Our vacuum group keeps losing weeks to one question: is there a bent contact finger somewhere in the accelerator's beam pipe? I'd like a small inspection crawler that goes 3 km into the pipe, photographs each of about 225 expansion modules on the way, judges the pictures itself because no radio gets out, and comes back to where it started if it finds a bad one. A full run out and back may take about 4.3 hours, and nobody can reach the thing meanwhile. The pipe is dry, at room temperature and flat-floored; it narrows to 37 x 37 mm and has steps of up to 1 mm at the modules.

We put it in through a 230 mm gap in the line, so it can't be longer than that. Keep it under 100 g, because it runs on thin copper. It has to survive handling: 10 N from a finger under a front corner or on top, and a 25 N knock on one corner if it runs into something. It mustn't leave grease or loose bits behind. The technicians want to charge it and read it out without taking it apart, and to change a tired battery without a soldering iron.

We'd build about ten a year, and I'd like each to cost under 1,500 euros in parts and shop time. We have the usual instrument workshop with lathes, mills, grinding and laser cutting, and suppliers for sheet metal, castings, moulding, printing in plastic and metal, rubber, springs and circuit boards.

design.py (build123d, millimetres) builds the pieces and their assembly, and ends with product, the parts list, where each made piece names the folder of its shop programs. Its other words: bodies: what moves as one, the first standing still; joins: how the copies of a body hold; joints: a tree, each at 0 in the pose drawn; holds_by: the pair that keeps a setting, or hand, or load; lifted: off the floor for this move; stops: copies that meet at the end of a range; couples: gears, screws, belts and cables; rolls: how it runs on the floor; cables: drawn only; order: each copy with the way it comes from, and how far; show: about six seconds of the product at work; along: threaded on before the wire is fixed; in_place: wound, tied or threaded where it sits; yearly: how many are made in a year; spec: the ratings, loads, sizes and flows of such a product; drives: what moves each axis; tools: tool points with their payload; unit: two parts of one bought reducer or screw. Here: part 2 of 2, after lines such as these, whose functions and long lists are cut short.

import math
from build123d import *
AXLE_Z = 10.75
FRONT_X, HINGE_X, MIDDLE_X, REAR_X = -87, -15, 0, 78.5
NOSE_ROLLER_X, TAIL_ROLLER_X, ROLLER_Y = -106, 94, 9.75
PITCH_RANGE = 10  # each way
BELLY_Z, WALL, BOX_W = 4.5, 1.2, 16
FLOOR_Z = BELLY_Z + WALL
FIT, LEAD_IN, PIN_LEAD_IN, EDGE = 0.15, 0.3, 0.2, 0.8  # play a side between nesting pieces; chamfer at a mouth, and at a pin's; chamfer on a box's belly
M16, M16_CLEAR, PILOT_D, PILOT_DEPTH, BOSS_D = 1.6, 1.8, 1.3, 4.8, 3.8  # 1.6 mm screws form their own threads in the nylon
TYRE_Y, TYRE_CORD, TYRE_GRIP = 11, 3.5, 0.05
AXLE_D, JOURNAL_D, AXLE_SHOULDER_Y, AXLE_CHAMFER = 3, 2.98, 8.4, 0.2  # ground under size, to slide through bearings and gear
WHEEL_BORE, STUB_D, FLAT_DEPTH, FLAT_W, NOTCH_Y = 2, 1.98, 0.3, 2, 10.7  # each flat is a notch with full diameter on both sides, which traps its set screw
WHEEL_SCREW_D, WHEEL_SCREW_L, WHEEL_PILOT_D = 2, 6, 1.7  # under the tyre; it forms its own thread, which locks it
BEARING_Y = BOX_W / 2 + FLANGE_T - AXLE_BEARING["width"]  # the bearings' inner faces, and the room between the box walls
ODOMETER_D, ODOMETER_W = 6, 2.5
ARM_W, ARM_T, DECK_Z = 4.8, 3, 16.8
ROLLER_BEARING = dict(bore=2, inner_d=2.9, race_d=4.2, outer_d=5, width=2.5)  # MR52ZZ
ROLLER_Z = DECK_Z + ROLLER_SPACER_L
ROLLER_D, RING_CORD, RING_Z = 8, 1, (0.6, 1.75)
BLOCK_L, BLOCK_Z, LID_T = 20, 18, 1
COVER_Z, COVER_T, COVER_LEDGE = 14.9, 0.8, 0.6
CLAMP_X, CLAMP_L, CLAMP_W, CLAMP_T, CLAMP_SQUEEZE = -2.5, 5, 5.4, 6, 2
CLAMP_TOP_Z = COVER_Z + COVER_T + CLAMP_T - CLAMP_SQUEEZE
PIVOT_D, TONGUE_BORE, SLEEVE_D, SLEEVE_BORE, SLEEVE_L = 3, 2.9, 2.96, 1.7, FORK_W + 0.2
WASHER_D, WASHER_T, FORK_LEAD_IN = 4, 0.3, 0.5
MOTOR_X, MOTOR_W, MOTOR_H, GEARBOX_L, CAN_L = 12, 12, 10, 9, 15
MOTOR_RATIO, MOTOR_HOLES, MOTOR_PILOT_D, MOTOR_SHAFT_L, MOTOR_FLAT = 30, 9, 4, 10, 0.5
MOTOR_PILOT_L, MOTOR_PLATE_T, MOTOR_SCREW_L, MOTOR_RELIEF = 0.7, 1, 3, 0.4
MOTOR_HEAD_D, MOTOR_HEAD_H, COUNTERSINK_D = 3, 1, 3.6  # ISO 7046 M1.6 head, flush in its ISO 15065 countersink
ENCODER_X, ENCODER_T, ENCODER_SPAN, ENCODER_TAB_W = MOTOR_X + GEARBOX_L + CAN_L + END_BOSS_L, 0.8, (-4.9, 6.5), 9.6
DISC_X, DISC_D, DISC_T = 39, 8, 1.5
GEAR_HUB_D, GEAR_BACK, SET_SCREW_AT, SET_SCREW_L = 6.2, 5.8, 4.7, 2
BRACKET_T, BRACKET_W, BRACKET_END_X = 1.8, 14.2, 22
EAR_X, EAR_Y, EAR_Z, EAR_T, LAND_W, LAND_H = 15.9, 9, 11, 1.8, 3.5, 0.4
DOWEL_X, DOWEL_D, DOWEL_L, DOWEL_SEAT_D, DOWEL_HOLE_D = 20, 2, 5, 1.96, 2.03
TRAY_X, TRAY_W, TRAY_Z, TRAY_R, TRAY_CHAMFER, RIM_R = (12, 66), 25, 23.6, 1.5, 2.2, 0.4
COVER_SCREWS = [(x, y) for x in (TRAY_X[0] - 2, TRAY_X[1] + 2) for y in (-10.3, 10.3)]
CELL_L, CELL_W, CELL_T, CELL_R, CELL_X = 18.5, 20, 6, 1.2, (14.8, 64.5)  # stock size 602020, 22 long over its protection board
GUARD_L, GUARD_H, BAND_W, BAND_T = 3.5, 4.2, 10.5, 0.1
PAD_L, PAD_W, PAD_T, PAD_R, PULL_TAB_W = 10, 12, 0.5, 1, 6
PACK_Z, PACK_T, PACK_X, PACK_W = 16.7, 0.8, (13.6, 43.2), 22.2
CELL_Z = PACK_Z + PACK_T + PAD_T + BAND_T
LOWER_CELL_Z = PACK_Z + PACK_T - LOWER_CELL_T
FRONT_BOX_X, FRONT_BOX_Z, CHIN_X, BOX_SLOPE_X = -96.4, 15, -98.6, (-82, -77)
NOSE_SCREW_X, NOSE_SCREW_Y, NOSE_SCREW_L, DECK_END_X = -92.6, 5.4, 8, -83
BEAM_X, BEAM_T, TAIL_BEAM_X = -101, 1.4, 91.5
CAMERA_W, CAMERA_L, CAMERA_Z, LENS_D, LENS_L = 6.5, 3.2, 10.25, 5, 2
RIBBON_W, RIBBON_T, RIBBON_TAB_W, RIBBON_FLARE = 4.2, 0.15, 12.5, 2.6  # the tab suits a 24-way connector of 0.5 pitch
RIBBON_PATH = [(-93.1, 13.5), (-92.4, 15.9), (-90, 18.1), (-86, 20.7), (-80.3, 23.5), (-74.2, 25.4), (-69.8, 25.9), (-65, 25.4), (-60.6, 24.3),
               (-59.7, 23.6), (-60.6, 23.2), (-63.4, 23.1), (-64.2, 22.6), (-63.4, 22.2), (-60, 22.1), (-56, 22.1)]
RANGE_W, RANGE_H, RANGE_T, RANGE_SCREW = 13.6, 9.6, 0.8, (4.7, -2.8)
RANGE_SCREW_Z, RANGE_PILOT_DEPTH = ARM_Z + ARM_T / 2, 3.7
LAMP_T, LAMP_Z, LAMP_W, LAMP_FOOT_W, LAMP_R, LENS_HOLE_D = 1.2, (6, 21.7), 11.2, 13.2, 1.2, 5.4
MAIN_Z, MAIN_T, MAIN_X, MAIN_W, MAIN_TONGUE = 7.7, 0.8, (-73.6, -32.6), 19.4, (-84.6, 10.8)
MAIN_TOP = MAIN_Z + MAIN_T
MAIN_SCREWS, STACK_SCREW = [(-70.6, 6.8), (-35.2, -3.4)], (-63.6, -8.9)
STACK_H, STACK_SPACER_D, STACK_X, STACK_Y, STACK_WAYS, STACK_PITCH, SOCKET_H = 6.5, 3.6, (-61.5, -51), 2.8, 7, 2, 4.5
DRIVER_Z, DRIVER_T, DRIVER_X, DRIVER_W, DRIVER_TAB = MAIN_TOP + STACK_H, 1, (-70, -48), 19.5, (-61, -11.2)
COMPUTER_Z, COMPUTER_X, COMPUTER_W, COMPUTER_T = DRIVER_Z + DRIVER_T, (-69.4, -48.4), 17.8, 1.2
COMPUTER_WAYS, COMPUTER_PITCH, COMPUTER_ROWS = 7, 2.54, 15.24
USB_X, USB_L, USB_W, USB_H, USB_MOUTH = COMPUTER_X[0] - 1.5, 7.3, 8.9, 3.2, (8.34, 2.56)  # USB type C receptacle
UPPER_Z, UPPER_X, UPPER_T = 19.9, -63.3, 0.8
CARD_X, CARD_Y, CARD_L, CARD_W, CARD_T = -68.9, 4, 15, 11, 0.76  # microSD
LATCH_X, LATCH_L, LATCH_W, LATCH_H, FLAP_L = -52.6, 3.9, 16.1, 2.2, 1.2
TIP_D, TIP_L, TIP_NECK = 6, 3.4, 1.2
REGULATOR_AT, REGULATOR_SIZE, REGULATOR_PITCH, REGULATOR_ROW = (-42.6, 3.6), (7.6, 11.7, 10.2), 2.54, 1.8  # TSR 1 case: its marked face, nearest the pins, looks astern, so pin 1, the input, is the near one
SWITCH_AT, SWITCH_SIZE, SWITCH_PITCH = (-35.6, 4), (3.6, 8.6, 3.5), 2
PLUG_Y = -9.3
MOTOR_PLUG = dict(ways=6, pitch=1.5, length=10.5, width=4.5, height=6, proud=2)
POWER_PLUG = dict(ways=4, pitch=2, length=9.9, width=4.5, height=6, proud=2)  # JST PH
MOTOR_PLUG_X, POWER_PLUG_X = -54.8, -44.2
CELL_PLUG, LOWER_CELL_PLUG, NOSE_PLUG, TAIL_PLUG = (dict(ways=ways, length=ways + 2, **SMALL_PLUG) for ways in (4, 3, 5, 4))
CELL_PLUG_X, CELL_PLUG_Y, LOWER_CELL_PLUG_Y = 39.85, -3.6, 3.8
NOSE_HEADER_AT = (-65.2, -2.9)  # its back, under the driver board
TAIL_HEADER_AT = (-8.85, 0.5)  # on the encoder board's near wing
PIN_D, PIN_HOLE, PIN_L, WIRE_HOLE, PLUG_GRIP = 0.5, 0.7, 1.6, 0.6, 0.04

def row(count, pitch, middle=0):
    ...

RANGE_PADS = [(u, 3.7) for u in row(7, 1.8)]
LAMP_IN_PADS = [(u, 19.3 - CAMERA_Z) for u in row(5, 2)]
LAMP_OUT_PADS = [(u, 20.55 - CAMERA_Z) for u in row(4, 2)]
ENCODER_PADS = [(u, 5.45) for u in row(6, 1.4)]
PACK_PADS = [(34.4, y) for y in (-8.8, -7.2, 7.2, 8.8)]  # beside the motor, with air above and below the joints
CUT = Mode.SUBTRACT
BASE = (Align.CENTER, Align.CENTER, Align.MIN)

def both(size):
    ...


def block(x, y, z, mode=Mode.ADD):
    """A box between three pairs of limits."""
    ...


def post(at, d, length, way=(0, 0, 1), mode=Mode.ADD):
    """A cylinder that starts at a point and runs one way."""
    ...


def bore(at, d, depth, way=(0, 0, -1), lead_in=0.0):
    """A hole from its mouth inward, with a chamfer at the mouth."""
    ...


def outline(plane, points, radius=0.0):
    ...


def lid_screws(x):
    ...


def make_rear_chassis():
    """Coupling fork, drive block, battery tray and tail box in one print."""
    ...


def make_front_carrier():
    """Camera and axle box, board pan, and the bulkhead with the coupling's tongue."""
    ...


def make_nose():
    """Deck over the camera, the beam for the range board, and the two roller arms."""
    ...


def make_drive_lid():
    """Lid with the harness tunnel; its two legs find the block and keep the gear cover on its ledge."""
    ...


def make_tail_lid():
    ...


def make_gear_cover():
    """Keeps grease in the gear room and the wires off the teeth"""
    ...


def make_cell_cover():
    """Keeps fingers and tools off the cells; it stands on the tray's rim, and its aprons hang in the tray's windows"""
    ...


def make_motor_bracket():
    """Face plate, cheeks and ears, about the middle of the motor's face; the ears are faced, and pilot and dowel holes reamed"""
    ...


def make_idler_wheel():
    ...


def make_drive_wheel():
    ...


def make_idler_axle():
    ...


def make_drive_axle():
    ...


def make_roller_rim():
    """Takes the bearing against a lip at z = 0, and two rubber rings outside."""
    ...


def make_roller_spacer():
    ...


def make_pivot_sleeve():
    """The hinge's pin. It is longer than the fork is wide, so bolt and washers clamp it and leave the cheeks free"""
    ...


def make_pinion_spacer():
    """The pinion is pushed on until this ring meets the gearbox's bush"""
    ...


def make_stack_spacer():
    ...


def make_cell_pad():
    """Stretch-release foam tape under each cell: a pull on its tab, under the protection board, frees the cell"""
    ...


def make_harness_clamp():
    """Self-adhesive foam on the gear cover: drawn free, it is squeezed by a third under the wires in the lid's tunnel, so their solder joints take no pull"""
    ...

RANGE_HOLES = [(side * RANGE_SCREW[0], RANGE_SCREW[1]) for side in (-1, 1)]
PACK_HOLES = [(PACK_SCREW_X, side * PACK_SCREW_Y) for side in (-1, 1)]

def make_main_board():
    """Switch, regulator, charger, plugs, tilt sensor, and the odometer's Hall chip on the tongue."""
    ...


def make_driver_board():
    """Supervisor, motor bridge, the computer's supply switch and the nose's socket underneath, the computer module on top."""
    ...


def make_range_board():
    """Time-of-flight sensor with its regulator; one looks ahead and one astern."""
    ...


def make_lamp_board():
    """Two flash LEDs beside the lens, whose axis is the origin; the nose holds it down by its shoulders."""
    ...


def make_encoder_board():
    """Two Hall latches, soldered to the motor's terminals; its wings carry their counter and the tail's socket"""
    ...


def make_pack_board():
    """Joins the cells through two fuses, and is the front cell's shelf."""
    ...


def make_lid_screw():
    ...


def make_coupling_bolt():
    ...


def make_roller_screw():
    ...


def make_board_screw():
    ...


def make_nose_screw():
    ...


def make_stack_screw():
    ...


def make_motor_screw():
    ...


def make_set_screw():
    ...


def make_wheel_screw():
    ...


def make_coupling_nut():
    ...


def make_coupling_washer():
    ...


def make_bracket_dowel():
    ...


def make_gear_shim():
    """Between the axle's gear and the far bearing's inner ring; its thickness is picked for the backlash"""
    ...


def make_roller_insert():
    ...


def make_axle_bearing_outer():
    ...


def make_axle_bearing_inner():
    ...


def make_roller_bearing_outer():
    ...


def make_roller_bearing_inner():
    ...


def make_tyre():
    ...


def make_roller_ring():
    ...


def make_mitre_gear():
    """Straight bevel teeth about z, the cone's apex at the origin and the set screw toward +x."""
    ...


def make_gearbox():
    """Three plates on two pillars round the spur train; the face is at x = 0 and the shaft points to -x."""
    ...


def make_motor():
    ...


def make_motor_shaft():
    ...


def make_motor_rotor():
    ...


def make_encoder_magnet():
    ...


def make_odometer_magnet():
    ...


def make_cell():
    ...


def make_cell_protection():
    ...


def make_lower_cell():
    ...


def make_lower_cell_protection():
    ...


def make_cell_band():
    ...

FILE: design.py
# ---------------------------------------------------------------- bought: camera and computer
def make_camera():
    """Looks along -x from the front of its body."""
    with BuildPart() as camera:
        block((0, CAMERA_L), both(CAMERA_W), both(CAMERA_W))
        post((0, 0, 0), LENS_D, LENS_L, (-1, 0, 0))
        bore((-LENS_L, 0, 0), 1.8, 0.3, (1, 0, 0), 0.3)
    return camera.part


def make_camera_cable():
    """Flat cable from the camera's back, arched over the stack and folded once for slack, into the latch."""
    end_x, end_z = RIBBON_PATH[-1]
    with BuildPart() as ribbon:
        with BuildSketch(Plane.XZ):
            with BuildLine():
                middle = Spline(*RIBBON_PATH, tangents=((0, 1), (1, 0)), mode=Mode.PRIVATE)
                sides = [Spline(*[middle @ t + (middle % t).rotate(Axis.Z, turn) * RIBBON_T / 2 for t in row(161, 1 / 160, 0.5)]) for turn in (90, -90)]
                Line(sides[0] @ 0, sides[1] @ 0)
                Line(sides[0] @ 1, sides[1] @ 1)
            make_face()
        extrude(amount=RIBBON_W / 2, both=True)
        neck, wide, tip_x = both(RIBBON_W + 0.2), [STACK_Y + y for y in both(RIBBON_TAB_W)], LATCH_X + FLAP_L + 1
        tab = [(end_x - 0.2, neck[0]), (end_x + RIBBON_FLARE, wide[0]), (tip_x, wide[0]), (tip_x, wide[1]), (end_x + RIBBON_FLARE, wide[1]), (end_x - 0.2, neck[1])]
        extrude(outline(Plane.XY.offset(end_z), tab), amount=RIBBON_T, both=True)  # stiffened contact end
        block((RIBBON_PATH[0][0] - RIBBON_T / 1.5, RIBBON_PATH[0][0] + RIBBON_T / 1.5), both(CAMERA_W - 0.1), (CAMERA_Z - CAMERA_W / 2 + 0.2, RIBBON_PATH[0][1] + FIT))
    return ribbon.part


def make_computer():
    """Processor board with its shield and two buttons, and on it the camera and card board with the microphone and small parts."""
    top, upper_top, near = COMPUTER_Z + COMPUTER_T, UPPER_Z + UPPER_T, STACK_Y - COMPUTER_W / 2
    with BuildPart() as computer:
        for x, z, thickness in ((COMPUTER_X, COMPUTER_Z, COMPUTER_T), ((UPPER_X, COMPUTER_X[1]), UPPER_Z, UPPER_T)):
            with BuildSketch(Plane.XY.offset(z)):
                with Locations((sum(x) / 2, STACK_Y)):
                    RectangleRounded(x[1] - x[0], COMPUTER_W, 1.9)
            extrude(amount=thickness)
        with Locations((sum(COMPUTER_X) / 2, STACK_Y, COMPUTER_Z)):
            for rows in (COMPUTER_W, COMPUTER_ROWS):  # castellations and pin holes
                with GridLocations(COMPUTER_PITCH, rows, COMPUTER_WAYS, 2):
                    Cylinder(0.42, COMPUTER_T, align=BASE, mode=CUT)
        block((UPPER_X + 0.6, COMPUTER_X[1] - 1.2), [STACK_Y + y for y in both(12)], (top, UPPER_Z))
        for side in (-1, 1):
            block((COMPUTER_X[0] + 0.6, COMPUTER_X[0] + 2.2), (STACK_Y + side * 5, STACK_Y + side * 6.8), (top, top + 0.6))
        block((UPPER_X + 5.6, UPPER_X + 9.1), (near + 0.8, near + 3.4), (upper_top, upper_top + 1))
        for x in row(3, 1.3, UPPER_X + 3.2):
            block((x - 0.4, x + 0.4), (near + 1.4, near + 3), (upper_top, upper_top + 0.6))
    return computer.part


def make_usb_socket():
    with BuildPart() as shell:
        with BuildSketch(Plane.YZ.offset(USB_X)):
            with Locations((STACK_Y, COMPUTER_Z + COMPUTER_T + USB_H / 2)):
                RectangleRounded(USB_W, USB_H, 1.2)
        extrude(amount=USB_L)
        with BuildSketch(Plane.YZ.offset(USB_X)):
            with Locations((STACK_Y, COMPUTER_Z + COMPUTER_T + USB_H / 2)):
                SlotOverall(*USB_MOUTH)
        extrude(amount=USB_L - 1, mode=CUT)
    return shell.part


def make_card_socket():
    z = UPPER_Z + UPPER_T
    with BuildPart() as socket:
        block((UPPER_X + 2.5, CARD_X + CARD_L + 0.4), (CARD_Y - CARD_W / 2 - 0.3, CARD_Y + CARD_W / 2 + 0.3), (z, z + CARD_T + 0.3))
        block((UPPER_X, CARD_X + CARD_L), (CARD_Y - CARD_W / 2, CARD_Y + CARD_W / 2), (z + 0.1, z + 0.1 + CARD_T - PLUG_GRIP), CUT)
    return socket.part


def make_cable_latch():
    z, slit = UPPER_Z + UPPER_T, RIBBON_PATH[-1][1]
    with BuildPart() as latch:
        block((LATCH_X, LATCH_X + LATCH_L), (STACK_Y - LATCH_W / 2, STACK_Y + LATCH_W / 2), (z, z + LATCH_H))
        chamfer(latch.edges().filter_by(Axis.Y).group_by(Axis.Z)[-1], 0.3)
        block((LATCH_X, LATCH_X + FLAP_L + 1), (STACK_Y - RIBBON_TAB_W / 2, STACK_Y + RIBBON_TAB_W / 2), (slit - RIBBON_T + PLUG_GRIP, slit + RIBBON_T), CUT)
        block((LATCH_X, LATCH_X + FLAP_L), (STACK_Y - LATCH_W / 2, STACK_Y + LATCH_W / 2), (slit + RIBBON_T, z + LATCH_H), CUT)
    return latch.part


def make_latch_flap():
    with BuildPart() as flap:
        block((LATCH_X - 0.6, LATCH_X + FLAP_L), (STACK_Y - LATCH_W / 2, STACK_Y + LATCH_W / 2), (RIBBON_PATH[-1][1] + RIBBON_T, UPPER_Z + UPPER_T + LATCH_H + 0.1))
    return flap.part


def make_memory_card():
    with BuildPart() as card:
        with BuildSketch():
            RectangleRounded(CARD_L, CARD_W, 0.8, align=(Align.MIN, Align.CENTER))
        extrude(amount=CARD_T)
        notch = [(5.2, -CARD_W / 2), (5.9, 0.7 - CARD_W / 2), (7.1, 0.7 - CARD_W / 2), (7.1, -CARD_W / 2)]
        extrude(outline(Plane.XY, notch), amount=CARD_T, dir=(0, 0, 1), mode=CUT)
    return card.part


def make_magnetic_tip():
    """Round breakaway tip that stays in the USB socket, for charging and reading out; the plug points to +x.

    Its cable has a right-angle head, up to 8 across and 7 long, which fits between the flat cable and the nose's deck.
    """
    r = TIP_D / 2
    profile = [(0, 0), (0, r - 0.7), (-TIP_NECK, r - 0.2), (-TIP_NECK, r), (0.4 - TIP_L, r), (-TIP_L, r - 0.4), (-TIP_L, 0)]
    with BuildPart() as tip:
        revolve(outline(Plane.XY, profile), Axis.X)
        bore((-TIP_L, 0, 0), 4.4, 0.3, (1, 0, 0))
        post((-TIP_L, 0, 0), 3.4, 0.3, (1, 0, 0))
        with BuildSketch(Plane.YZ):
            SlotOverall(USB_MOUTH[0] + PLUG_GRIP, USB_MOUTH[1] + PLUG_GRIP)  # over its latch springs
        extrude(amount=USB_L - 1)
    return tip.part


# ---------------------------------------------------------------- bought: parts on the boards
def legs(places, length=PIN_L):
    for x, y in places:
        post((x, y, -length), PIN_D, length)


def keys(ways, pitch):
    return both(max((ways - 1) * pitch - 1, 2))


def header(ways, pitch, length, width, height, proud, through=True):
    """Shrouded header along x, open toward +z, with two key slots in its near wall."""
    with BuildPart() as shroud:
        block(both(length), both(width), (0, height))
        block(both(length - 1), both(width - 1), (1, height), CUT)
        for x in keys(ways, pitch):
            block((x - 0.45, x + 0.45), (-width / 2, 0), (height / 2, height), CUT)
        if through:
            legs([(x, 0) for x in row(ways, pitch)])
    return shroud.part


def housing(ways, pitch, length, width, height, proud):
    """The crimp housing in its header, with its keys and a cavity for each wire."""
    with BuildPart() as plug:
        block(both(length - 1), both(width - 1 + PLUG_GRIP), (1, height + proud))
        block(both(length), both(width - 0.4), (height + proud - 0.7, height + proud))
        for x in keys(ways, pitch):
            block((x - 0.35, x + 0.35), (-width / 2 + 0.1, 0), (height / 2 + 0.3, height + proud))
        with Locations(*[(x, 0, height + proud) for x in row(ways, pitch)]):
            Box(min(1.1, pitch - 0.2), 1.2, 1.2, mode=CUT)
    return plug.part


def make_motor_header():
    return header(**MOTOR_PLUG)


def make_motor_plug():
    return housing(**MOTOR_PLUG)


def make_power_header():
    return header(**POWER_PLUG)


def make_power_plug():
    return housing(**POWER_PLUG)


def make_cell_header():
    return header(**CELL_PLUG, through=False)


def make_cell_plug():
    return housing(**CELL_PLUG)


def make_lower_cell_header():
    return header(**LOWER_CELL_PLUG, through=False)


def make_lower_cell_plug():
    return housing(**LOWER_CELL_PLUG)


def make_nose_header():
    return header(**NOSE_PLUG, through=False)


def make_nose_plug():
    return housing(**NOSE_PLUG)


def make_tail_header():
    return header(**TAIL_PLUG, through=False)


def make_tail_plug():
    return housing(**TAIL_PLUG)


def make_stack_socket():
    with BuildPart() as socket:
        block(both(STACK_PITCH), both(STACK_WAYS * STACK_PITCH), (0, SOCKET_H))
        for y in row(STACK_WAYS, STACK_PITCH):
            bore((0, y, SOCKET_H), PIN_D, 3.2)
    return socket.part


def make_stack_header():
    with BuildPart() as strip:
        block(both(STACK_PITCH), both(STACK_WAYS * STACK_PITCH), (0, STACK_H - SOCKET_H))
        legs([(0, y) for y in row(STACK_WAYS, STACK_PITCH)], 3)
    return strip.part


def make_regulator():
    with BuildPart() as potted:
        Box(*REGULATOR_SIZE, align=BASE)
        fillet(potted.edges().filter_by(lambda edge: edge.center().Z > 0), 0.3)
        legs([(REGULATOR_ROW, y) for y in row(3, REGULATOR_PITCH)])
    return potted.part


def make_main_switch():
    with BuildPart() as switch:
        Box(*SWITCH_SIZE, align=BASE)
        block(both(1.5), (0.25, 1.75), (SWITCH_SIZE[2], SWITCH_SIZE[2] + 2))
        legs([(0, y) for y in row(3, SWITCH_PITCH)])
    return switch.part


# ---------------------------------------------------------------- places
def across(x, y, side=1):
    """On an axle: the piece's z points out to that side, and its x up."""
    return Plane((x, y, AXLE_Z), x_dir=(0, 0, 1), z_dir=(0, side, 0)).location


def facing(x, y, z, way, up=1):
    """Upright: the piece's z points ahead (-1) or astern (1), and its y up or down."""
    return Plane((x, y, z), x_dir=(0, way * up, 0), z_dir=(way, 0, 0)).location


SIDES = (-1, 1)
AXLES = (FRONT_X, MIDDLE_X, REAR_X)
ROLLERS = [(x, side * ROLLER_Y) for x in (NOSE_ROLLER_X, TAIL_ROLLER_X) for side in SIDES]
MOTOR_AT = Pos(MOTOR_X, 0, AXLE_Z)
CELL_AT = [Pos(CELL_X[0], 0, CELL_Z), Pos(CELL_X[1], 0, CELL_Z) * Rot(0, 0, 180)]
LOWER_CELL_AT = Pos(CELL_X[1], 0, LOWER_CELL_Z) * Rot(0, 0, 180)
RANGE_AT = [facing(BEAM_X, 0, RANGE_SCREW_Z - RANGE_SCREW[1], -1), facing(TAIL_BEAM_X, 0, RANGE_SCREW_Z + RANGE_SCREW[1], 1, up=-1)]
LAMP_AT = facing(FRONT_BOX_X, 0, CAMERA_Z, -1)
ENCODER_AT = facing(ENCODER_X, 0, AXLE_Z, 1)
CELL_PLUG_AT, LOWER_CELL_PLUG_AT = (Pos(CELL_PLUG_X, y, PACK_Z + PACK_T) * Rot(0, 0, -90) for y in (CELL_PLUG_Y, LOWER_CELL_PLUG_Y))
NOSE_PLUG_AT = facing(*NOSE_HEADER_AT, DRIVER_Z - NOSE_PLUG["width"] / 2, -1)
TAIL_PLUG_AT = ENCODER_AT * Pos(*TAIL_HEADER_AT) * Rot(0, 180, 0) * Rot(0, 0, 90)

if __name__ == "__main__":
    idler_wheel, drive_wheel, tyre, idler_axle = make_idler_wheel(), make_drive_wheel(), make_tyre(), make_idler_axle()
    axle_outer, axle_inner, roller_outer, roller_inner = make_axle_bearing_outer(), make_axle_bearing_inner(), make_roller_bearing_outer(), make_roller_bearing_inner()
    rim, ring, roller_spacer, roller_screw, insert = make_roller_rim(), make_roller_ring(), make_roller_spacer(), make_roller_screw(), make_roller_insert()
    gear, set_screw, wheel_screw, motor_screw, lid_screw = make_mitre_gear(), make_set_screw(), make_wheel_screw(), make_motor_screw(), make_lid_screw()
    board_screw, nose_screw, range_board = make_board_screw(), make_nose_screw(), make_range_board()
    cell, cell_protection, cell_band, cell_pad = make_cell(), make_cell_protection(), make_cell_band(), make_cell_pad()
    stack_socket, stack_header, washer, dowel = make_stack_socket(), make_stack_header(), make_coupling_washer(), make_bracket_dowel()
    assembly = Compound(children=[
        Location() * make_rear_chassis(),  # Rear chassis-1
        Location() * make_front_carrier(),  # Front carrier-1
        Location() * make_nose(),  # Nose-1
        Pos(MIDDLE_X, 0, BLOCK_Z) * make_drive_lid(),  # Drive lid-1
        Pos(REAR_X, 0, BLOCK_Z) * make_tail_lid(),  # Tail lid-1
        Pos(0, 0, COVER_Z) * make_gear_cover(),  # Gear cover-1
        Pos(CLAMP_X, 0, COVER_Z + COVER_T) * make_harness_clamp(),  # Harness clamp-1
        Location() * make_cell_cover(),  # Cell cover-1
        *[Pos(x, y, TRAY_Z + WALL) * lid_screw for x, y in COVER_SCREWS],  # Cover screw
        *[Pos(x, y, BLOCK_Z + LID_T) * lid_screw for axle_x in (MIDDLE_X, REAR_X) for x, y in lid_screws(axle_x)],  # Lid screw
        *[Pos(NOSE_SCREW_X, side * NOSE_SCREW_Y, DECK_Z) * nose_screw for side in SIDES],  # Nose screw
        across(HINGE_X, -SLEEVE_L / 2) * make_pivot_sleeve(),  # Pivot sleeve-1
        *[across(HINGE_X, side * SLEEVE_L / 2, side) * washer for side in SIDES],  # Coupling washer
        across(HINGE_X, SLEEVE_L / 2 + WASHER_T) * make_coupling_bolt(),  # Coupling bolt-1
        across(HINGE_X, -SLEEVE_L / 2 - WASHER_T, -1) * make_coupling_nut(),  # Coupling nut-1
        *[across(x, side * BEARING_Y, side) * axle_outer for x in AXLES for side in SIDES],  # Axle bearing outer
        *[across(x, side * BEARING_Y, side) * axle_inner for x in AXLES for side in SIDES],  # Axle bearing inner
        *[across(x, 0) * idler_axle for x in (FRONT_X, REAR_X)],  # Idler axle
        across(MIDDLE_X, 0) * make_drive_axle(),  # Drive axle-1
        *[across(x, side * TYRE_Y, side) * idler_wheel for x in (FRONT_X, REAR_X) for side in SIDES],  # Idler wheel
        *[across(MIDDLE_X, side * TYRE_Y, side) * drive_wheel for side in SIDES],  # Drive wheel
        *[Pos(x, side * NOTCH_Y, AXLE_Z + STUB_D / 2 - FLAT_DEPTH + WHEEL_SCREW_L) * wheel_screw for x in AXLES for side in SIDES],  # Wheel screw
        *[across(x, side * TYRE_Y, side) * tyre for x in AXLES for side in SIDES],  # Tyre
        across(FRONT_X, -ODOMETER_W / 2) * make_odometer_magnet(),  # Odometer magnet-1
        *[Pos(x, y, DECK_Z) * insert for x, y in ROLLERS],  # Roller insert
        *[Pos(x, y, DECK_Z) * roller_spacer for x, y in ROLLERS],  # Roller spacer
        *[Pos(x, y, ROLLER_Z) * roller_inner for x, y in ROLLERS],  # Roller bearing inner
        *[Pos(x, y, ROLLER_Z) * roller_outer for x, y in ROLLERS],  # Roller bearing outer
        *[Pos(x, y, ROLLER_Z) * rim for x, y in ROLLERS],  # Roller rim
        *[Pos(x, y, ROLLER_Z + z) * ring for x, y in ROLLERS for z in RING_Z],  # Roller ring
        *[Pos(x, y, ROLLER_Z + ROLLER_BEARING["width"]) * roller_screw for x, y in ROLLERS],  # Roller screw
        MOTOR_AT * make_gearbox(),  # Gearbox-1
        MOTOR_AT * make_motor(),  # Motor-1
        MOTOR_AT * make_motor_shaft(),  # Motor shaft-1
        MOTOR_AT * make_motor_rotor(),  # Motor rotor-1
        MOTOR_AT * make_motor_bracket(),  # Motor bracket-1
        *[facing(MOTOR_X - BRACKET_T, side * MOTOR_HOLES / 2, AXLE_Z, -1) * motor_screw for side in SIDES],  # Motor screw
        *[Pos(EAR_X, side * EAR_Y, EAR_Z + EAR_T) * lid_screw for side in SIDES],  # Bracket screw
        *[Pos(DOWEL_X, side * EAR_Y, EAR_Z + EAR_T - DOWEL_L) * dowel for side in SIDES],  # Bracket dowel
        ENCODER_AT * make_encoder_board(),  # Encoder board-1
        TAIL_PLUG_AT * make_tail_header(),  # Tail header-1
        TAIL_PLUG_AT * make_tail_plug(),  # Tail plug-1
        facing(DISC_X, 0, AXLE_Z, 1) * make_encoder_magnet(),  # Encoder magnet-1
        across(MIDDLE_X, 0) * gear,  # Mitre gear-1
        Plane((MIDDLE_X, 0, AXLE_Z), x_dir=(0, 0, 1), z_dir=(1, 0, 0)).location * gear,  # Mitre gear-2
        across(MIDDLE_X, GEAR_BACK) * make_gear_shim(),  # Gear shim-1
        facing(MIDDLE_X + GEAR_BACK, 0, AXLE_Z, 1) * make_pinion_spacer(),  # Pinion spacer-1
        Pos(MIDDLE_X, SET_SCREW_AT, AXLE_Z + JOURNAL_D / 2 - FLAT_DEPTH + SET_SCREW_L) * set_screw,  # Set screw-1
        Pos(MIDDLE_X + SET_SCREW_AT, 0, AXLE_Z + AXLE_D / 2 - MOTOR_FLAT + SET_SCREW_L) * set_screw,  # Set screw-2
        Pos(0, 0, PACK_Z) * make_pack_board(),  # Pack board-1
        CELL_PLUG_AT * make_cell_header(),  # Cell header-1
        CELL_PLUG_AT * make_cell_plug(),  # Cell plug-1
        LOWER_CELL_PLUG_AT * make_lower_cell_header(),  # Lower cell header-1
        LOWER_CELL_PLUG_AT * make_lower_cell_plug(),  # Lower cell plug-1
        *[place * cell for place in CELL_AT],  # Cell
        *[place * cell_protection for place in CELL_AT],  # Cell protection
        *[place * cell_band for place in CELL_AT],  # Cell band
        LOWER_CELL_AT * make_lower_cell(),  # Lower cell-1
        LOWER_CELL_AT * make_lower_cell_protection(),  # Lower cell protection-1
        *[place * Pos(CELL_L / 2, 0, -BAND_T - PAD_T) * cell_pad for place in CELL_AT],  # Cell pad
        LOWER_CELL_AT * Pos(CELL_L / 2, 0, -PAD_T) * cell_pad,  # Cell pad-3
        Pos(0, 0, MAIN_Z) * make_main_board(),  # Main board-1
        *[Pos(x, y, MAIN_TOP) * board_screw for x, y in MAIN_SCREWS],  # Board screw
        *[Pos(x, y, PACK_Z + PACK_T) * board_screw for x, y in PACK_HOLES],  # Board screw
        Pos(MOTOR_PLUG_X, PLUG_Y, MAIN_TOP) * make_motor_header(),  # Motor header-1
        Pos(MOTOR_PLUG_X, PLUG_Y, MAIN_TOP) * make_motor_plug(),  # Motor plug-1
        Pos(POWER_PLUG_X, PLUG_Y, MAIN_TOP) * make_power_header(),  # Power header-1
        Pos(POWER_PLUG_X, PLUG_Y, MAIN_TOP) * make_power_plug(),  # Power plug-1
        Pos(*REGULATOR_AT, MAIN_TOP) * make_regulator(),  # Regulator-1
        Pos(*SWITCH_AT, MAIN_TOP) * make_main_switch(),  # Main switch-1
        *[Pos(x, STACK_Y, MAIN_TOP) * stack_socket for x in STACK_X],  # Stack socket
        *[Pos(x, STACK_Y, MAIN_TOP + SOCKET_H) * stack_header for x in STACK_X],  # Stack header
        Pos(*STACK_SCREW, MAIN_TOP) * make_stack_spacer(),  # Stack spacer-1
        Pos(*STACK_SCREW, COMPUTER_Z) * make_stack_screw(),  # Stack screw-1
        Pos(0, 0, DRIVER_Z) * make_driver_board(),  # Driver board-1
        NOSE_PLUG_AT * make_nose_header(),  # Nose header-1
        NOSE_PLUG_AT * make_nose_plug(),  # Nose plug-1
        Location() * make_computer(),  # Computer-1
        Location() * make_usb_socket(),  # USB socket-1
        Location() * make_card_socket(),  # Card socket-1
        Location() * make_cable_latch(),  # Cable latch-1
        Location() * make_latch_flap(),  # Latch flap-1
        Pos(CARD_X, CARD_Y, UPPER_Z + UPPER_T + 0.1) * make_memory_card(),  # Memory card-1
        Pos(USB_X, STACK_Y, COMPUTER_Z + COMPUTER_T + USB_H / 2) * make_magnetic_tip(),  # Magnetic tip-1
        Pos(FRONT_BOX_X, 0, CAMERA_Z) * make_camera(),  # Camera-1
        Location() * make_camera_cable(),  # Camera cable-1
        LAMP_AT * make_lamp_board(),  # Lamp board-1
        *[place * range_board for place in RANGE_AT],  # Range board
        *[place * Pos(u, v, RANGE_T) * board_screw for place in RANGE_AT for u, v in RANGE_HOLES],  # Range screw
    ])


# ---------------------------------------------------------------- wiring
UP, DOWN, AHEAD, ASTERN, NEAR, FAR = (0, 0, 1), (0, 0, -1), (-1, 0, 0), (1, 0, 0), (0, -1, 0), (0, 1, 0)


def on(place, pad, z=0):
    return tuple((place * Pos(*pad, z)).position)


def wire(d, colour, *through):
    return {"d": d, "finish": f"{colour} plastic", "through": [[body, list(at), list(way)] for body, at, way in through]}


def mouths(place, plug):
    """Where the wires leave a plug."""
    return [on(place, (u, 0), plug["height"] + plug["proud"]) for u in row(plug["ways"], plug["pitch"])]


def motor_wires():
    """From the six-way plug in a sideways bow, the hinge's slack, through the lid's tunnel and under the bare front of the pack board to the encoder board."""
    colours = ("green", "yellow", "red", "white", "black", "orange")
    for colour, start, lane, pad in zip(colours, mouths(Pos(MOTOR_PLUG_X, PLUG_Y, MAIN_TOP), MOTOR_PLUG), row(6, -0.85), ENCODER_PADS[::-1]):
        end = on(ENCODER_AT, pad)
        yield wire(0.8, colour, ("front", start, UP), ("front", (start[0] + 3.2, PLUG_Y + 0.9 + lane / 4, 19.8 + lane / 3), (1, 0.15, 0.1)),
                   ("front", (-42, -4.6, 19.6 + lane), (1, 0.4, 0.03)), ("front", (-24, lane + 4, 19.4 + lane / 6), ASTERN),
                   ("rear", (-BLOCK_L / 2, lane, CLAMP_TOP_Z), (1, 0, -0.05)), ("rear", (CLAMP_X + CLAMP_L / 2, lane, CLAMP_TOP_Z + 0.2), ASTERN), ("rear", (BLOCK_L / 2, lane, end[2]), ASTERN), ("rear", (EAR_X, lane, end[2]), ASTERN), ("rear", end, ASTERN))


def power_wires():
    """From the four-way plug in a high slack loop, through the tunnel, along both sides of the motor's wires, and up into the pack board."""
    low = AXLE_Z + ENCODER_PADS[0][1]
    starts = mouths(Pos(POWER_PLUG_X, PLUG_Y, MAIN_TOP), POWER_PLUG)
    for colour, (x, y, top), lane, beside, pad in zip(("#6b3a2a", "orange", "yellow", "red"), starts, row(4, -0.8), (3.7, 3, -3, -3.7), PACK_PADS[::-1]):
        yield wire(0.65, colour, ("front", (x, y, top), UP), ("front", (x, y + 0.5, 21.8), (0, 0.35, 1)), ("front", (x + 3.6, lane - 2.8, 25.8 + lane / 2), (1, 0.6, 0)),
                   ("front", (-26, lane - 0.6, 23), (1, 0, -0.2)), ("rear", (-BLOCK_L / 2, lane, CLAMP_TOP_Z + 0.9), (1, 0, -0.03)), ("rear", (CLAMP_X, lane, CLAMP_TOP_Z + 1), ASTERN),
                   ("rear", (BLOCK_L / 2 - 1, beside - math.copysign(1.4, lane), 17.8), (1, beside / 9, -0.3)), ("rear", (PACK_X[0], beside, low), ASTERN), ("rear", (BRACKET_END_X, beside, low), ASTERN),
                   ("rear", (pad[0] - 2.2, pad[1], PACK_Z - 1.9), ASTERN), ("rear", (*pad, PACK_Z), UP))


def nose_wires():
    """From the plug under the driver board to the lamp board, and on to the range board."""
    for colour, start, lane, pad in zip(("red", "black", "yellow", "black", "green"), mouths(NOSE_PLUG_AT, NOSE_PLUG)[::-1], row(5, 0.85), LAMP_IN_PADS[::-1]):
        end = on(LAMP_AT, pad)  # they pass the flat cable and the USB head on the near side
        yield wire(0.8, colour, ("front", start, AHEAD), ("front", (-77, lane - 4.4, 16.6 + lane / 4), (-1, 0, 0.8)), ("front", (-84, lane - 4.6, 19.6 + lane / 3), (-1, 0, 0.15)),
                   ("front", (-89, lane - 4.2, 19.9 + lane / 3), (-1, 0.4, 0)), ("front", end, AHEAD))
    for colour, start, end in zip(("green", "yellow", "black", "red"), LAMP_OUT_PADS, RANGE_PADS[2:]):
        yield wire(0.6, colour, ("front", on(LAMP_AT, start, LAMP_T), AHEAD), ("front", on(RANGE_AT[0], end), AHEAD))


def tail_wires():
    """From the plug on the encoder board down to the floor, under the wing, past the lower cell's plinth and under the rear axle to the rear range board"""
    low = FLOOR_Z + 0.4
    for colour, (x, y, z), lane, pad in zip(("red", "black", "yellow", "green"), mouths(TAIL_PLUG_AT, TAIL_PLUG), row(4, 0.6, -8.4), RANGE_PADS[5:1:-1]):
        end, radius = on(RANGE_AT[1], pad), (z - low) / 2
        yield wire(0.5, colour, ("rear", (x, y, z), AHEAD), ("rear", (x - 0.5 - radius, (y + lane) / 2, low + radius), DOWN), ("rear", (x, lane, low), ASTERN), ("rear", (CELL_X[1] - 6, lane, low), ASTERN),
                   ("rear", (TRAY_X[1], lane + 4.6, low), (1, 0.4, 0)), ("rear", (REAR_X, end[1], low), ASTERN), ("rear", end, ASTERN))


def cell_leads():
    """The upper pair's links and its lead with the thermistor's two wires into the white plug; the lower cell's lead up the far side into the black one."""
    front, rear, top = CELL_X[0] + CELL_L + GUARD_L, CELL_X[1] - CELL_L - GUARD_L, CELL_Z + CELL_R + GUARD_H
    for colour, y in (("black", -8.8), ("red", -8)):
        yield wire(0.65, colour, ("rear", (front, y, top - 2), ASTERN), ("rear", ((front + rear) / 2, y, top - 0.6), ASTERN), ("rear", (rear, y, top - 2), ASTERN))
    for colour, (x, y, z) in zip(("red", "white", "white", "black"), mouths(CELL_PLUG_AT, CELL_PLUG)):
        yield wire(0.6, colour, ("rear", (rear + 1.6, y + 3, top), UP), ("rear", ((x + rear + 1.6) / 2, y + 1.5, z + 1.9), (-1, -0.7, 0)), ("rear", (x, y, z), DOWN))
    for k, (colour, (x, y, z)) in enumerate(zip(("black", "white", "red"), mouths(LOWER_CELL_PLUG_AT, LOWER_CELL_PLUG))):
        lane_x, lane_y = PACK_X[1] + 0.6 + 0.7 * k, CELL_W / 2 + 0.5
        yield wire(0.6, colour, ("rear", (lane_x, CELL_W / 2 - 1.6, LOWER_CELL_Z + CELL_R + GUARD_H), UP), ("rear", (lane_x, lane_y, PACK_Z + 1), UP), ("rear", (lane_x - 0.6, lane_y, top - 1), (-0.4, -0.1, 1)),
                   ("rear", (x + 1, y + 2.6, z + 1.6 + 0.3 * k), (-0.7, -1, 0)), ("rear", (x, y, z), DOWN))


# ---------------------------------------------------------------- product
def copies(name, *numbers):
    return [f"{name}-{n}" for n in numbers]


def made(folder, material, finish, **more):
    return {"folder": folder, "material": material, "finish": finish, **more}


def bought(name, finish, material, grams, **more):
    return {"bought": name, "finish": finish, "material": material, "grams": grams, **more}


def thread(male, start, end, pitch=0.35, d=M16):
    return {"male": male, "d": d, "pitch": pitch, "from": list(start), "to": list(end)}


def forming_screw(head, length):
    name = f"thread-forming screw for plastics 1.6 x {length}, {head} head, stainless"
    return bought(name, "stainless steel", "stainless steel 304", round(0.07 + 0.014 * length, 2), threads=[thread(True, (0, 0, 0), (0, 0, -length), -0.64)])


def put(names, way=UP, travel=25):
    return {"put": names.split(", ") if isinstance(names, str) else names, "from": list(way), "travel": travel}


def group(name, *steps):
    return {"group": name, "steps": list(steps)}


def hinge(name, parent, at, axis, **more):
    return {"name": name, "type": "hinge", "on": parent, "moves": name, "at": list(at), "axis": list(axis), **more}


WHITE = "#f4f2ee plastic"
GEARMOTOR = "N20 DC gear motor 6 V 2 W with 30:1 spur gearbox and rear shaft, 450 rpm, 0.36 A stalled"
UPPER_CELL = "lithium polymer pouch cell 602020, 3.7 V 180 mAh, with protection circuit and thermistor, as a parallel pair on one plug"
LOWER_CELL = "lithium polymer pouch cell 102020, 3.7 V 350 mAh, with protection circuit and thermistor"
COMPUTER = "XIAO ESP32-S3 Sense vision computer module 5 V 0.6 W with camera and microSD board"
LATCH = "24-way flip-lock connector for flat cable, supplied on the computer module"
AXLE_BEARING_NAME, ROLLER_BEARING_NAME = "flanged ball bearing MF63ZZ 3 x 6 x 2.5, stainless", "ball bearing MR52ZZ 2 x 5 x 2.5, stainless"
WHEELS = copies("Idler wheel", 1, 2) + copies("Drive wheel", 1, 2) + copies("Idler wheel", 3, 4)
SHAFTS = ["Idler axle-1", "Drive axle-1", "Idler axle-2"]
ROLLER_NAMES = ["front near roller", "front far roller", "rear near roller", "rear far roller"]


def axle_body(k):
    return [SHAFTS[k], *WHEELS[2 * k:2 * k + 2], *[copy for name in ("Wheel screw", "Tyre", "Axle bearing inner") for copy in copies(name, 2 * k + 1, 2 * k + 2)]]


def bearing_steps(k):
    return [put([f"Axle bearing outer-{n}", f"Axle bearing inner-{n}"], way, 10) for n, way in ((2 * k + 1, NEAR), (2 * k + 2, FAR))]

def wheel_steps(k):
    for n, way in ((2 * k + 1, NEAR), (2 * k + 2, FAR)):
        yield put(WHEELS[n - 1], way, 10)
        yield put(f"Wheel screw-{n}", UP, 10)
        yield {"put": [f"Tyre-{n}"], "in_place": "opened"}  # the closed ring is stretched over the rim


def roller_steps(n):
    yield put(f"Roller insert-{n}", UP, 8)
    yield put(f"Roller spacer-{n}", UP, 8)
    yield group(f"roller {n}", {"put": [f"Roller rim-{n}"]}, put([f"Roller bearing outer-{n}", f"Roller bearing inner-{n}"], UP, 6), *[{"put": [name], "in_place": "opened"} for name in copies("Roller ring", 2 * n - 1, 2 * n)])
    yield put(f"@roller {n}", UP, 10)
    yield put(f"Roller screw-{n}", UP, 12)


product = {
    "name": "Pipe inspection crawler",
    "yearly": 10,
    "pieces": {
        "Rear chassis": made("rear_chassis", "PA12", WHITE),
        "Front carrier": made("front_carrier", "PA12", WHITE),
        "Nose": made("nose", "PA12", WHITE),
        "Drive lid": made("drive_lid", "PA12", WHITE),
        "Tail lid": made("tail_lid", "PA12", WHITE),
        "Gear cover": made("gear_cover", "PA12", WHITE),
        "Cell cover": made("cell_cover", "PA12", WHITE),
        "Motor bracket": made("motor_bracket", "PA12", WHITE),
        "Idler wheel": made("idler_wheel", "acetal (POM)", WHITE),
        "Drive wheel": made("drive_wheel", "acetal (POM)", WHITE),
        "Idler axle": made("idler_axle", "stainless steel 303", "stainless steel"),
        "Drive axle": made("drive_axle", "stainless steel 303", "stainless steel"),
        "Roller rim": made("roller_rim", "stainless steel 303", "stainless steel"),
        "Roller spacer": made("roller_spacer", "stainless steel 303", "stainless steel"),
        "Pivot sleeve": made("pivot_sleeve", "brass C360", "brass"),
        "Pinion spacer": made("pinion_spacer", "brass C360", "brass"),
        "Stack spacer": made("stack_spacer", "acetal (POM)", WHITE),
        "Cell pad": made("cell_pad", "foam", "black foam"),
        "Harness clamp": made("harness_clamp", "foam", "black foam"),
        "Main board": made("main_board", "FR4", "black plastic"),
        "Driver board": made("driver_board", "FR4", "#c81e32 plastic"),
        "Range board": made("range_board", "FR4", "#0f9a55 plastic"),
        "Lamp board": made("lamp_board", "FR4", "#0f9a55 plastic"),
        "Encoder board": made("encoder_board", "FR4", "#0f9a55 plastic"),
        "Pack board": made("pack_board", "FR4", "#0f9a55 plastic"),
        "Lid screw": forming_screw("socket cap", 5),
        "Bracket screw": forming_screw("socket cap", 5),
        "Cover screw": forming_screw("socket cap", 5),
        "Coupling bolt": {"bought": "ISO4762 M1.6x12", "finish": "stainless steel"},
        "Coupling nut": {"bought": "ISO4032 M1.6", "finish": "stainless steel"},
        "Coupling washer": bought("plain washer ISO 7089, 1.7 x 4 x 0.3", "stainless steel", "stainless steel 304", 0.02),
        "Bracket dowel": {"bought": "ISO2338 2x5", "finish": "stainless steel"},
        "Gear shim": bought("precision shim washer 3 x 4 x 0.3", "stainless steel", "stainless steel 304", 0.01),
        "Roller screw": {"bought": "ISO4762 M2x6", "finish": "stainless steel"},
        "Roller insert": {"bought": "INSERT M2x3"},
        "Nose screw": forming_screw("pan", NOSE_SCREW_L),
        "Board screw": forming_screw("pan", 4),
        "Range screw": forming_screw("pan", 4),
        "Stack screw": forming_screw("pan", 12),
        "Set screw": {"bought": "ISO4026 M1.6x2"},
        "Wheel screw": bought("socket set screw M2 x 6, flat point, thread-forming in plastics", "stainless steel", "stainless steel 304", 0.11, threads=[thread(True, (0, 0, 0), (0, 0, -WHEEL_SCREW_L), -0.4, WHEEL_SCREW_D)]),
        "Motor screw": bought("countersunk screw ISO 7046 M1.6 x 3", "stainless steel", "stainless steel 304", 0.06, threads=[thread(True, (0, 0, -MOTOR_HEAD_H), (0, 0, -MOTOR_SCREW_L))]),
        "Axle bearing outer": bought(AXLE_BEARING_NAME, "stainless steel", "stainless steel 420", 0.22),
        "Axle bearing inner": bought(AXLE_BEARING_NAME, "stainless steel", "stainless steel 420", 0.12),
        "Roller bearing outer": bought(ROLLER_BEARING_NAME, "stainless steel", "stainless steel 420", 0.13),
        "Roller bearing inner": bought(ROLLER_BEARING_NAME, "stainless steel", "stainless steel 420", 0.07),
        "Tyre": bought("rubber tyre ring 14 x 3.5, NBR 70 Shore A", "black rubber", "rubber NBR", 0.65),
        "Roller ring": bought("rubber tyre ring 5.5 x 1, NBR 70 Shore A", "black rubber", "rubber NBR", 0.02),
        "Mitre gear": bought("mitre gear, module 0.4, 16 teeth, 3 mm bore", "brass", "brass C360", 0.5, threads=[thread(False, (GEAR_HUB_D / 2, 0, SET_SCREW_AT), (AXLE_D / 2, 0, SET_SCREW_AT))]),
        "Gearbox": bought(GEARMOTOR, "brass", "brass C360", 3, threads=[thread(False, (0, y, 0), (MOTOR_PLATE_T, y, 0)) for y in both(MOTOR_HOLES)]),
        "Motor": bought(GEARMOTOR, "zinc steel", "steel DC01", 5.6),
        "Motor shaft": bought(GEARMOTOR, "steel", "steel C45", 0.8),
        "Motor rotor": bought(GEARMOTOR, "steel", "steel C45", 0.15),
        "Encoder magnet": bought("six-pole ferrite encoder magnet disc 8 x 1 x 1.5", "dark grey plastic", "ferrite", 0.3),
        "Odometer magnet": bought("six-pole ferrite ring magnet 6 x 3 x 2.5", "dark grey plastic", "ferrite", 0.2),
        "Cell": bought(UPPER_CELL, "aluminium", "aluminium laminate", 4),
        "Cell protection": bought(UPPER_CELL, "#b9770e plastic", "FR4", 0.5),
        "Cell band": bought(UPPER_CELL, "#f5d548 plastic", "PET", 0.08),
        "Lower cell": bought(LOWER_CELL, "aluminium", "aluminium laminate", 7),
        "Lower cell protection": bought(LOWER_CELL, "#b9770e plastic", "FR4", 0.5),
        "Cell header": bought("JST SH four-way upright header, 1 A", WHITE, "PA6", 0.1),
        "Cell plug": bought("JST SH four-way crimp plug, 1 A", WHITE, "PA6", 0.06),
        "Lower cell header": bought("three-way 1 mm upright header, 1 A", "black plastic", "PA6", 0.08),
        "Lower cell plug": bought("three-way 1 mm crimp plug, 1 A", "black plastic", "PA6", 0.05),
        "Nose header": bought("JST SH five-way side-entry header, 1 A", WHITE, "PA6", 0.12),
        "Nose plug": bought("JST SH five-way crimp plug, 1 A", WHITE, "PA6", 0.07),
        "Tail header": bought("JST SH four-way upright header, 1 A", WHITE, "PA6", 0.1),
        "Tail plug": bought("JST SH four-way crimp plug, 1 A", WHITE, "PA6", 0.06),
        "Motor header": bought("six-way 1.5 mm upright header, 1 A", WHITE, "PA6", 0.3),
        "Motor plug": bought("six-way 1.5 mm crimp plug, 1 A", WHITE, "PA6", 0.3),
        "Power header": bought("JST PH four-way upright header, 2 A", WHITE, "PA6", 0.3),
        "Power plug": bought("JST PH four-way crimp plug, 2 A", WHITE, "PA6", 0.3),
        "Stack socket": bought("seven-way 2 mm surface-mount socket strip, 1 A", "black plastic", "PBT-GF30", 0.3),
        "Stack header": bought("seven-way 2 mm surface-mount pin header, 1 A", "black plastic", "PBT-GF30", 0.2),
        "Regulator": bought("potted step-down regulator TSR 1-2450, SIP-3, 5 V 1 A", "black plastic", "PBT-GF30", 1.9),
        "Main switch": bought("miniature slide switch SPDT, 12 V 1 A", "steel", "steel DC01", 0.3),
        "Computer": bought(COMPUTER, "#2b2622 plastic", "FR4", 3.4),
        "USB socket": bought(COMPUTER, "stainless steel", "stainless steel 304", 0.6),
        "Card socket": bought(COMPUTER, "stainless steel", "stainless steel 304", 0.2),
        "Cable latch": bought(LATCH, "#efe8da plastic", "PA6", 0.15),
        "Latch flap": bought(LATCH, "#33363d plastic", "PA6", 0.02),
        "Memory card": bought("microSD memory card 32 GB", "#1478d2 plastic", "PC", 0.25),
        "Magnetic tip": bought("magnetic USB-C breakaway plug tip", "chrome", "stainless steel 430", 0.9),
        "Camera": bought("5 megapixel wide-angle camera module 6.5 x 6.5, 2.8 V 0.2 W", "black plastic", "PC", 0.4),
        "Camera cable": bought("24-way polyimide flat flexible camera cable", "#d9861c plastic", "PET", 0.1, flexible=True),
    },
    "bodies": {
        "rear": ["Rear chassis-1"],
        "front": ["Front carrier-1", "Nose-1", "Main board-1", "Driver board-1", "Lamp board-1", "Range board-1", "Motor header-1", "Motor plug-1", "Power header-1", "Power plug-1",
                  "Regulator-1", "Main switch-1", "Stack spacer-1", "Stack screw-1", "Computer-1", "USB socket-1", "Card socket-1", "Cable latch-1", "Latch flap-1", "Memory card-1", "Magnetic tip-1",
                  "Camera-1", "Camera cable-1", "Nose header-1", "Nose plug-1", "Pivot sleeve-1", "Coupling bolt-1", "Coupling nut-1",
                  *[copy for name in ("Coupling washer", "Nose screw", "Board screw", "Range screw", "Stack socket", "Stack header", "Axle bearing outer", "Roller insert", "Roller spacer", "Roller bearing inner", "Roller screw") for copy in copies(name, 1, 2)]],
        "front axle": axle_body(0) + ["Odometer magnet-1"],
        "middle axle": axle_body(1) + ["Mitre gear-1", "Gear shim-1", "Set screw-1"],
        "rear axle": axle_body(2),
        "pinion": ["Motor shaft-1", "Mitre gear-2", "Pinion spacer-1", "Set screw-2"],
        "rotor": ["Motor rotor-1", "Encoder magnet-1"],
        **{name: [f"Roller rim-{n}", f"Roller bearing outer-{n}", *copies("Roller ring", 2 * n - 1, 2 * n)] for n, name in enumerate(ROLLER_NAMES, 1)},
    },
    "joins": [
        # The coupling nut, the roller screws and the gears' and motor's screws go in with low-strength threadlocker; the plastic locks the rest.
        *[[f"Axle bearing outer-{n}", "Front carrier-1" if n < 3 else "Rear chassis-1", "press"] for n in range(1, 7)],
        *[[f"Axle bearing inner-{n}", SHAFTS[(n - 1) // 2], "glue"] for n in range(1, 7)],  # low-strength retaining compound, so that the axle can be pushed out again
        *[[f"Tyre-{n}", WHEELS[n - 1], "press"] for n in range(1, 7)],  # stock O-rings that grip by their stretch
        *[[f"Roller insert-{n}", "Nose-1" if n < 3 else "Rear chassis-1", "press"] for n in range(1, 5)],  # knurled and melted in
        *[[f"Roller bearing outer-{n}", f"Roller rim-{n}", "glue"] for n in range(1, 5)],  # retaining compound
        *[[f"Roller ring-{n}", f"Roller rim-{(n + 1) // 2}", "press"] for n in range(1, 9)],  # stock O-rings that grip by their stretch
        ["Pivot sleeve-1", "Front carrier-1", "press"], *[[f"Bracket dowel-{n}", "Rear chassis-1", "press"] for n in (1, 2)],
        ["Camera-1", "Lamp board-1", "glue"], ["Gear shim-1", "Mitre gear-1", "glue"],  # a dab keeps the shim on the gear while the axle goes in
        ["Odometer magnet-1", "Idler axle-1", "glue"], ["Encoder magnet-1", "Motor rotor-1", "press"], ["Encoder board-1", "Motor-1", "solder"],
        ["Cell pad-1", "Pack board-1", "glue"], ["Cell pad-1", "Cell band-1", "glue"], ["Cell pad-2", "Lower cell-1", "glue"], ["Cell pad-2", "Cell band-2", "glue"],
        ["Cell pad-3", "Rear chassis-1", "glue"], ["Cell pad-3", "Lower cell-1", "glue"], ["Harness clamp-1", "Gear cover-1", "glue"],
        *[[name, "Main board-1", "solder"] for name in ("Motor header-1", "Power header-1", "Regulator-1", "Main switch-1", "Stack socket-1", "Stack socket-2")],
        *[[name, "Driver board-1", "solder"] for name in ("Stack header-1", "Stack header-2", "Nose header-1", "Computer-1")],
        ["Cell header-1", "Pack board-1", "solder"], ["Lower cell header-1", "Pack board-1", "solder"], ["Tail header-1", "Encoder board-1", "solder"],
        *[[f"{name} plug-1", f"{name} header-1", "press"] for name in ("Motor", "Power", "Cell", "Lower cell", "Nose", "Tail")],
        ["Magnetic tip-1", "USB socket-1", "press"], ["Memory card-1", "Card socket-1", "press"],  # these and the plugs are held by spring contacts and pull out by hand
        ["Camera cable-1", "Camera-1", "solder"], ["Camera cable-1", "Cable latch-1", "press"],  # sold on the camera, and clamped by the latch's flap
        *[[name, "Computer-1", "solder"] for name in ("USB socket-1", "Card socket-1", "Cable latch-1")],
    ],
    "joints": [
        {"name": "pitch", "type": "hinge", "on": "rear", "moves": "front", "at": [HINGE_X, 0, AXLE_Z], "axis": FAR, "range": [-PITCH_RANGE, PITCH_RANGE], "holds_by": "load", "lifted": True},
        hinge("front axle", "front", (FRONT_X, 0, AXLE_Z), FAR),
        hinge("middle axle", "rear", (MIDDLE_X, 0, AXLE_Z), FAR),
        hinge("rear axle", "rear", (REAR_X, 0, AXLE_Z), FAR),
        hinge("pinion", "rear", (MOTOR_X, 0, AXLE_Z), ASTERN),
        hinge("rotor", "rear", (DISC_X, 0, AXLE_Z), ASTERN),
        *[hinge(name, name.split()[0], (x, y, ROLLER_Z), UP) for name, (x, y) in zip(ROLLER_NAMES, ROLLERS)],
    ],
    "stops": [{"joint": "pitch", "at": at, "between": ["Front carrier-1", "Rear chassis-1"]} for at in (-PITCH_RANGE, PITCH_RANGE)],
    "couples": [
        {"follows": "pinion", "drive": "middle axle", "ratio": -1, "between": ["Mitre gear-2", "Mitre gear-1"]},
        {"follows": "rotor", "drive": "pinion", "ratio": MOTOR_RATIO, "between": ["Motor rotor-1", "Motor shaft-1"], "unit": True},
    ],
    "rolls": {"along": list(AHEAD), "wheels": [["front axle", "Tyre-1"], ["middle axle", "Tyre-3"], ["rear axle", "Tyre-5"]], "driven_by": "middle axle"},
    # On 5 V the axle runs free at 375 rpm and stalls at 21 mN m. Rolling takes 0.5 mN m, at which it makes 360 rpm or 0.4 m/s; at its rated 5 mN m it would make 285 rpm, but the tyres slip at 3.
    # The encoder's 360 counts a wheel turn are 0.19 mm each.
    # A run of 3 km out and 3 km back lasts 4.3 hours, of which 0.2 are stops for 225 modules, one in 13.5 m.
    # The supervisor drives, finds each module by odometer and range sensor, and powers the computer only at these stops.
    #   motor, 50 mA at 5 V for 4.1 h: 1.03 Wh
    #   supervisor and counter 5 mA, Hall chips 11 mA, the leading range sensor at a fifth of its time 5 mA, the charger's pull-down 2 mA, the rest 1 mA, at 5 V for 4.3 h: 0.52 Wh
    #   computer 0.6 W, camera 0.2 W and lamp 0.2 W for 3 s a module: 0.19 Wh
    # Through the regulator's 85 % that is 2.05 Wh of the cells' 2.6 (7.4 V, 350 mAh), or 0.48 W on average.
    "drives": [{"joint": "middle axle", "by": ["Gearbox-1", "Motor shaft-1"], "rated": 0.005, "peak": 0.02, "speed": 2160, "brake": False}],
    "tools": [{"on": "Camera-1", "at": [FRONT_BOX_X - LENS_L, 0, CAMERA_Z], "payload_kg": 0.005}],
    # VPACK, 7.4 V, 0.65 A at most: the upper pair in series with the lower cell, through the pack board's 1 A fuse and the four-way cable, which also brings the fused middle tap and the cells' thermistors.
    # The main switch cuts every load off VPACK. The cells stay plugged in: with the switch off, USB on the magnetic tip feeds the main board's BQ25887, which draws 0.5 A, charges at about 0.3 A,
    # balances the two halves and stops outside 0 to 45 C. The supervisor sets its end current once, and on a run reads cell volts and temperature from it.
    # +5V, 1 A: the potted regulator behind the switch, for motor, lamp and front range board, and through the supervisor's switch and a diode for computer and camera.
    # +3V3, 0.05 A: a linear regulator on the main board for Hall chips, counter, tilt sensor and rear range board, and one on the driver board for supervisor and bridge logic.
    # Motor, 0.3 A stalled: DRV8838 bridge on the driver board, six-way cable; it brakes by shorting the motor. Encoder: its counter answers on I2C through the same cable.
    # Stop: the supervisor cuts the supply of a computer that doesn't answer. If it hangs itself, its own watchdog resets it, and resistors put the bridge to sleep and the computer off.
    # Odometer and tilt sensor: on the main board, through the stack headers. Lamp and front range board: five wires from the nose plug. Camera: flat cable.
    # Rear range board: four wires from the tail plug on the encoder board.
    "cables": [*motor_wires(), *power_wires(), *nose_wires(), *tail_wires(), *cell_leads()],
    "order": [
        {"put": ["Rear chassis-1"]},
        *bearing_steps(1), *bearing_steps(2), put(copies("Bracket dowel", 1, 2)),
        group("encoder", {"put": ["Encoder board-1"]}, put("Tail header-1", AHEAD, 5)),
        group("motor unit", {"put": ["Gearbox-1", "Motor-1", "Motor shaft-1", "Motor rotor-1"]}, put("@encoder", ASTERN, 8), put("Encoder magnet-1", ASTERN, 5),
              put("Motor bracket-1", AHEAD, 25), put(copies("Motor screw", 1, 2), AHEAD, 15), put("Pinion spacer-1", AHEAD, 10), put("Mitre gear-2", AHEAD, 6), put("Set screw-2", UP, 5)),
        put("@motor unit"), put(copies("Bracket screw", 1, 2)),
        group("axle gear", {"put": ["Mitre gear-1"]}, put("Gear shim-1", FAR, 3)),
        {"put": ["@axle gear"], "path": [[-1.5, 0, 0], [0, 0, 20]]}, put("Drive axle-1", NEAR, 30), put("Set screw-1", UP, 10), put("Idler axle-2", NEAR, 30),
        *wheel_steps(1), *wheel_steps(2),
        put("Gear cover-1"), put("Harness clamp-1"), *roller_steps(3), *roller_steps(4),
        # The rear range board comes wired: its plug goes forward through the tail's tunnel.
        put("Range board-2", ASTERN, 10), put(copies("Range screw", 3, 4), ASTERN, 10), {"put": ["Tail plug-1"], "path": [[-4, 0, 0], [0, 0, 20]]},
        put("Cell pad-3"), put("Lower cell-1, Lower cell protection-1"),
        group("pack", {"put": ["Pack board-1"]}, put("Cell header-1, Lower cell header-1", UP, 5), put("Cell pad-1", UP, 5)), put("@pack"), put(copies("Board screw", 3, 4)),
        group("front link", {"put": ["Front carrier-1"]}, *bearing_steps(0),
              group("main", {"put": ["Main board-1"]}, put("Motor header-1, Power header-1, Regulator-1, Main switch-1, Stack socket-1, Stack socket-2", UP, 5)),
              put("@main"), put(copies("Board screw", 1, 2)), put("Odometer magnet-1"), put("Idler axle-1", NEAR, 30), put("Stack spacer-1"),
              group("stack", {"put": ["Driver board-1"]}, put("Stack header-1, Stack header-2, Nose header-1", DOWN, 5), put("Computer-1, USB socket-1, Card socket-1", UP, 8), put("Cable latch-1, Latch flap-1", UP, 5),
                    put("Memory card-1", AHEAD, 10), put("Magnetic tip-1", AHEAD, 10)),
              put("@stack"), put("Stack screw-1"),
              # The nose is built and wired on the bench, and goes on and off whole, by two screws, its plug and the flat cable's latch.
              group("eye", {"put": ["Lamp board-1"]}, put("Camera-1", ASTERN, 5)),
              group("nose unit", {"put": ["Nose-1"]}, put("@eye", DOWN, 15), put("Range board-1", UP, 15), put(copies("Range screw", 1, 2), AHEAD, 15), *roller_steps(1), *roller_steps(2)),
              put("@nose unit"), put(copies("Nose screw", 1, 2)), {"put": ["Nose plug-1"], "path": [[-5, 0, 0], [0, -15, 0]]}, {"put": ["Camera cable-1"], "in_place": "threaded"}, *wheel_steps(0)),
        # Both links stand on their wheels. The tongue runs into fork and pocket, a pointed drift draws the holes into line, and the sleeve pushes it out.
        put("@front link", AHEAD, 15), put("Pivot sleeve-1", NEAR, 12), put("Coupling washer-2", FAR, 10), put("Coupling bolt-1", FAR, 20), put("Coupling washer-1", NEAR, 10), put("Coupling nut-1", NEAR, 10),
        put("Motor plug-1, Power plug-1", UP, 12), put("Drive lid-1, Tail lid-1", UP, 10), put(copies("Lid screw", *range(1, 9)), UP, 10),
        put("Cell pad-2"), *[put(f"Cell-{n}, Cell protection-{n}, Cell band-{n}", UP, 10) for n in (1, 2)], put("Lower cell plug-1, Cell plug-1", UP, 10),
        put("Cell cover-1", UP, 10), put(copies("Cover screw", *range(1, 5)), UP, 10),
    ],
    "show": [{"move": {"middle axle": -900}, "seconds": 2}, {"light": True, "seconds": 0.6}, {"move": {"pitch": 6}, "seconds": 0.7}, {"move": {"pitch": 0}, "seconds": 0.7}, {"move": {"middle axle": 0}, "seconds": 2}],
    # Loads: running into an obstacle at full speed, a finger under a roller, on the stack or on the cell cover, and that finger's moment on the hinge's stop.
    "spec": {"size": [208, 27.5, None], "grams": 89, "volts": 7.4, "watts": 0.48, "run_hours": 4.3,
             "loads": [{"on": "Roller screw-1", "newtons": 25, "way": list(ASTERN)}, {"on": "Roller screw-3", "newtons": 25, "way": list(AHEAD)}, {"on": "Roller screw-2", "newtons": 10, "way": list(UP)},
                       {"on": "Computer-1", "newtons": 10, "way": list(DOWN)}, {"on": "Cell cover-1", "newtons": 10, "way": list(DOWN)}, {"joint": "pitch", "newton_metres": 0.9}]},
}
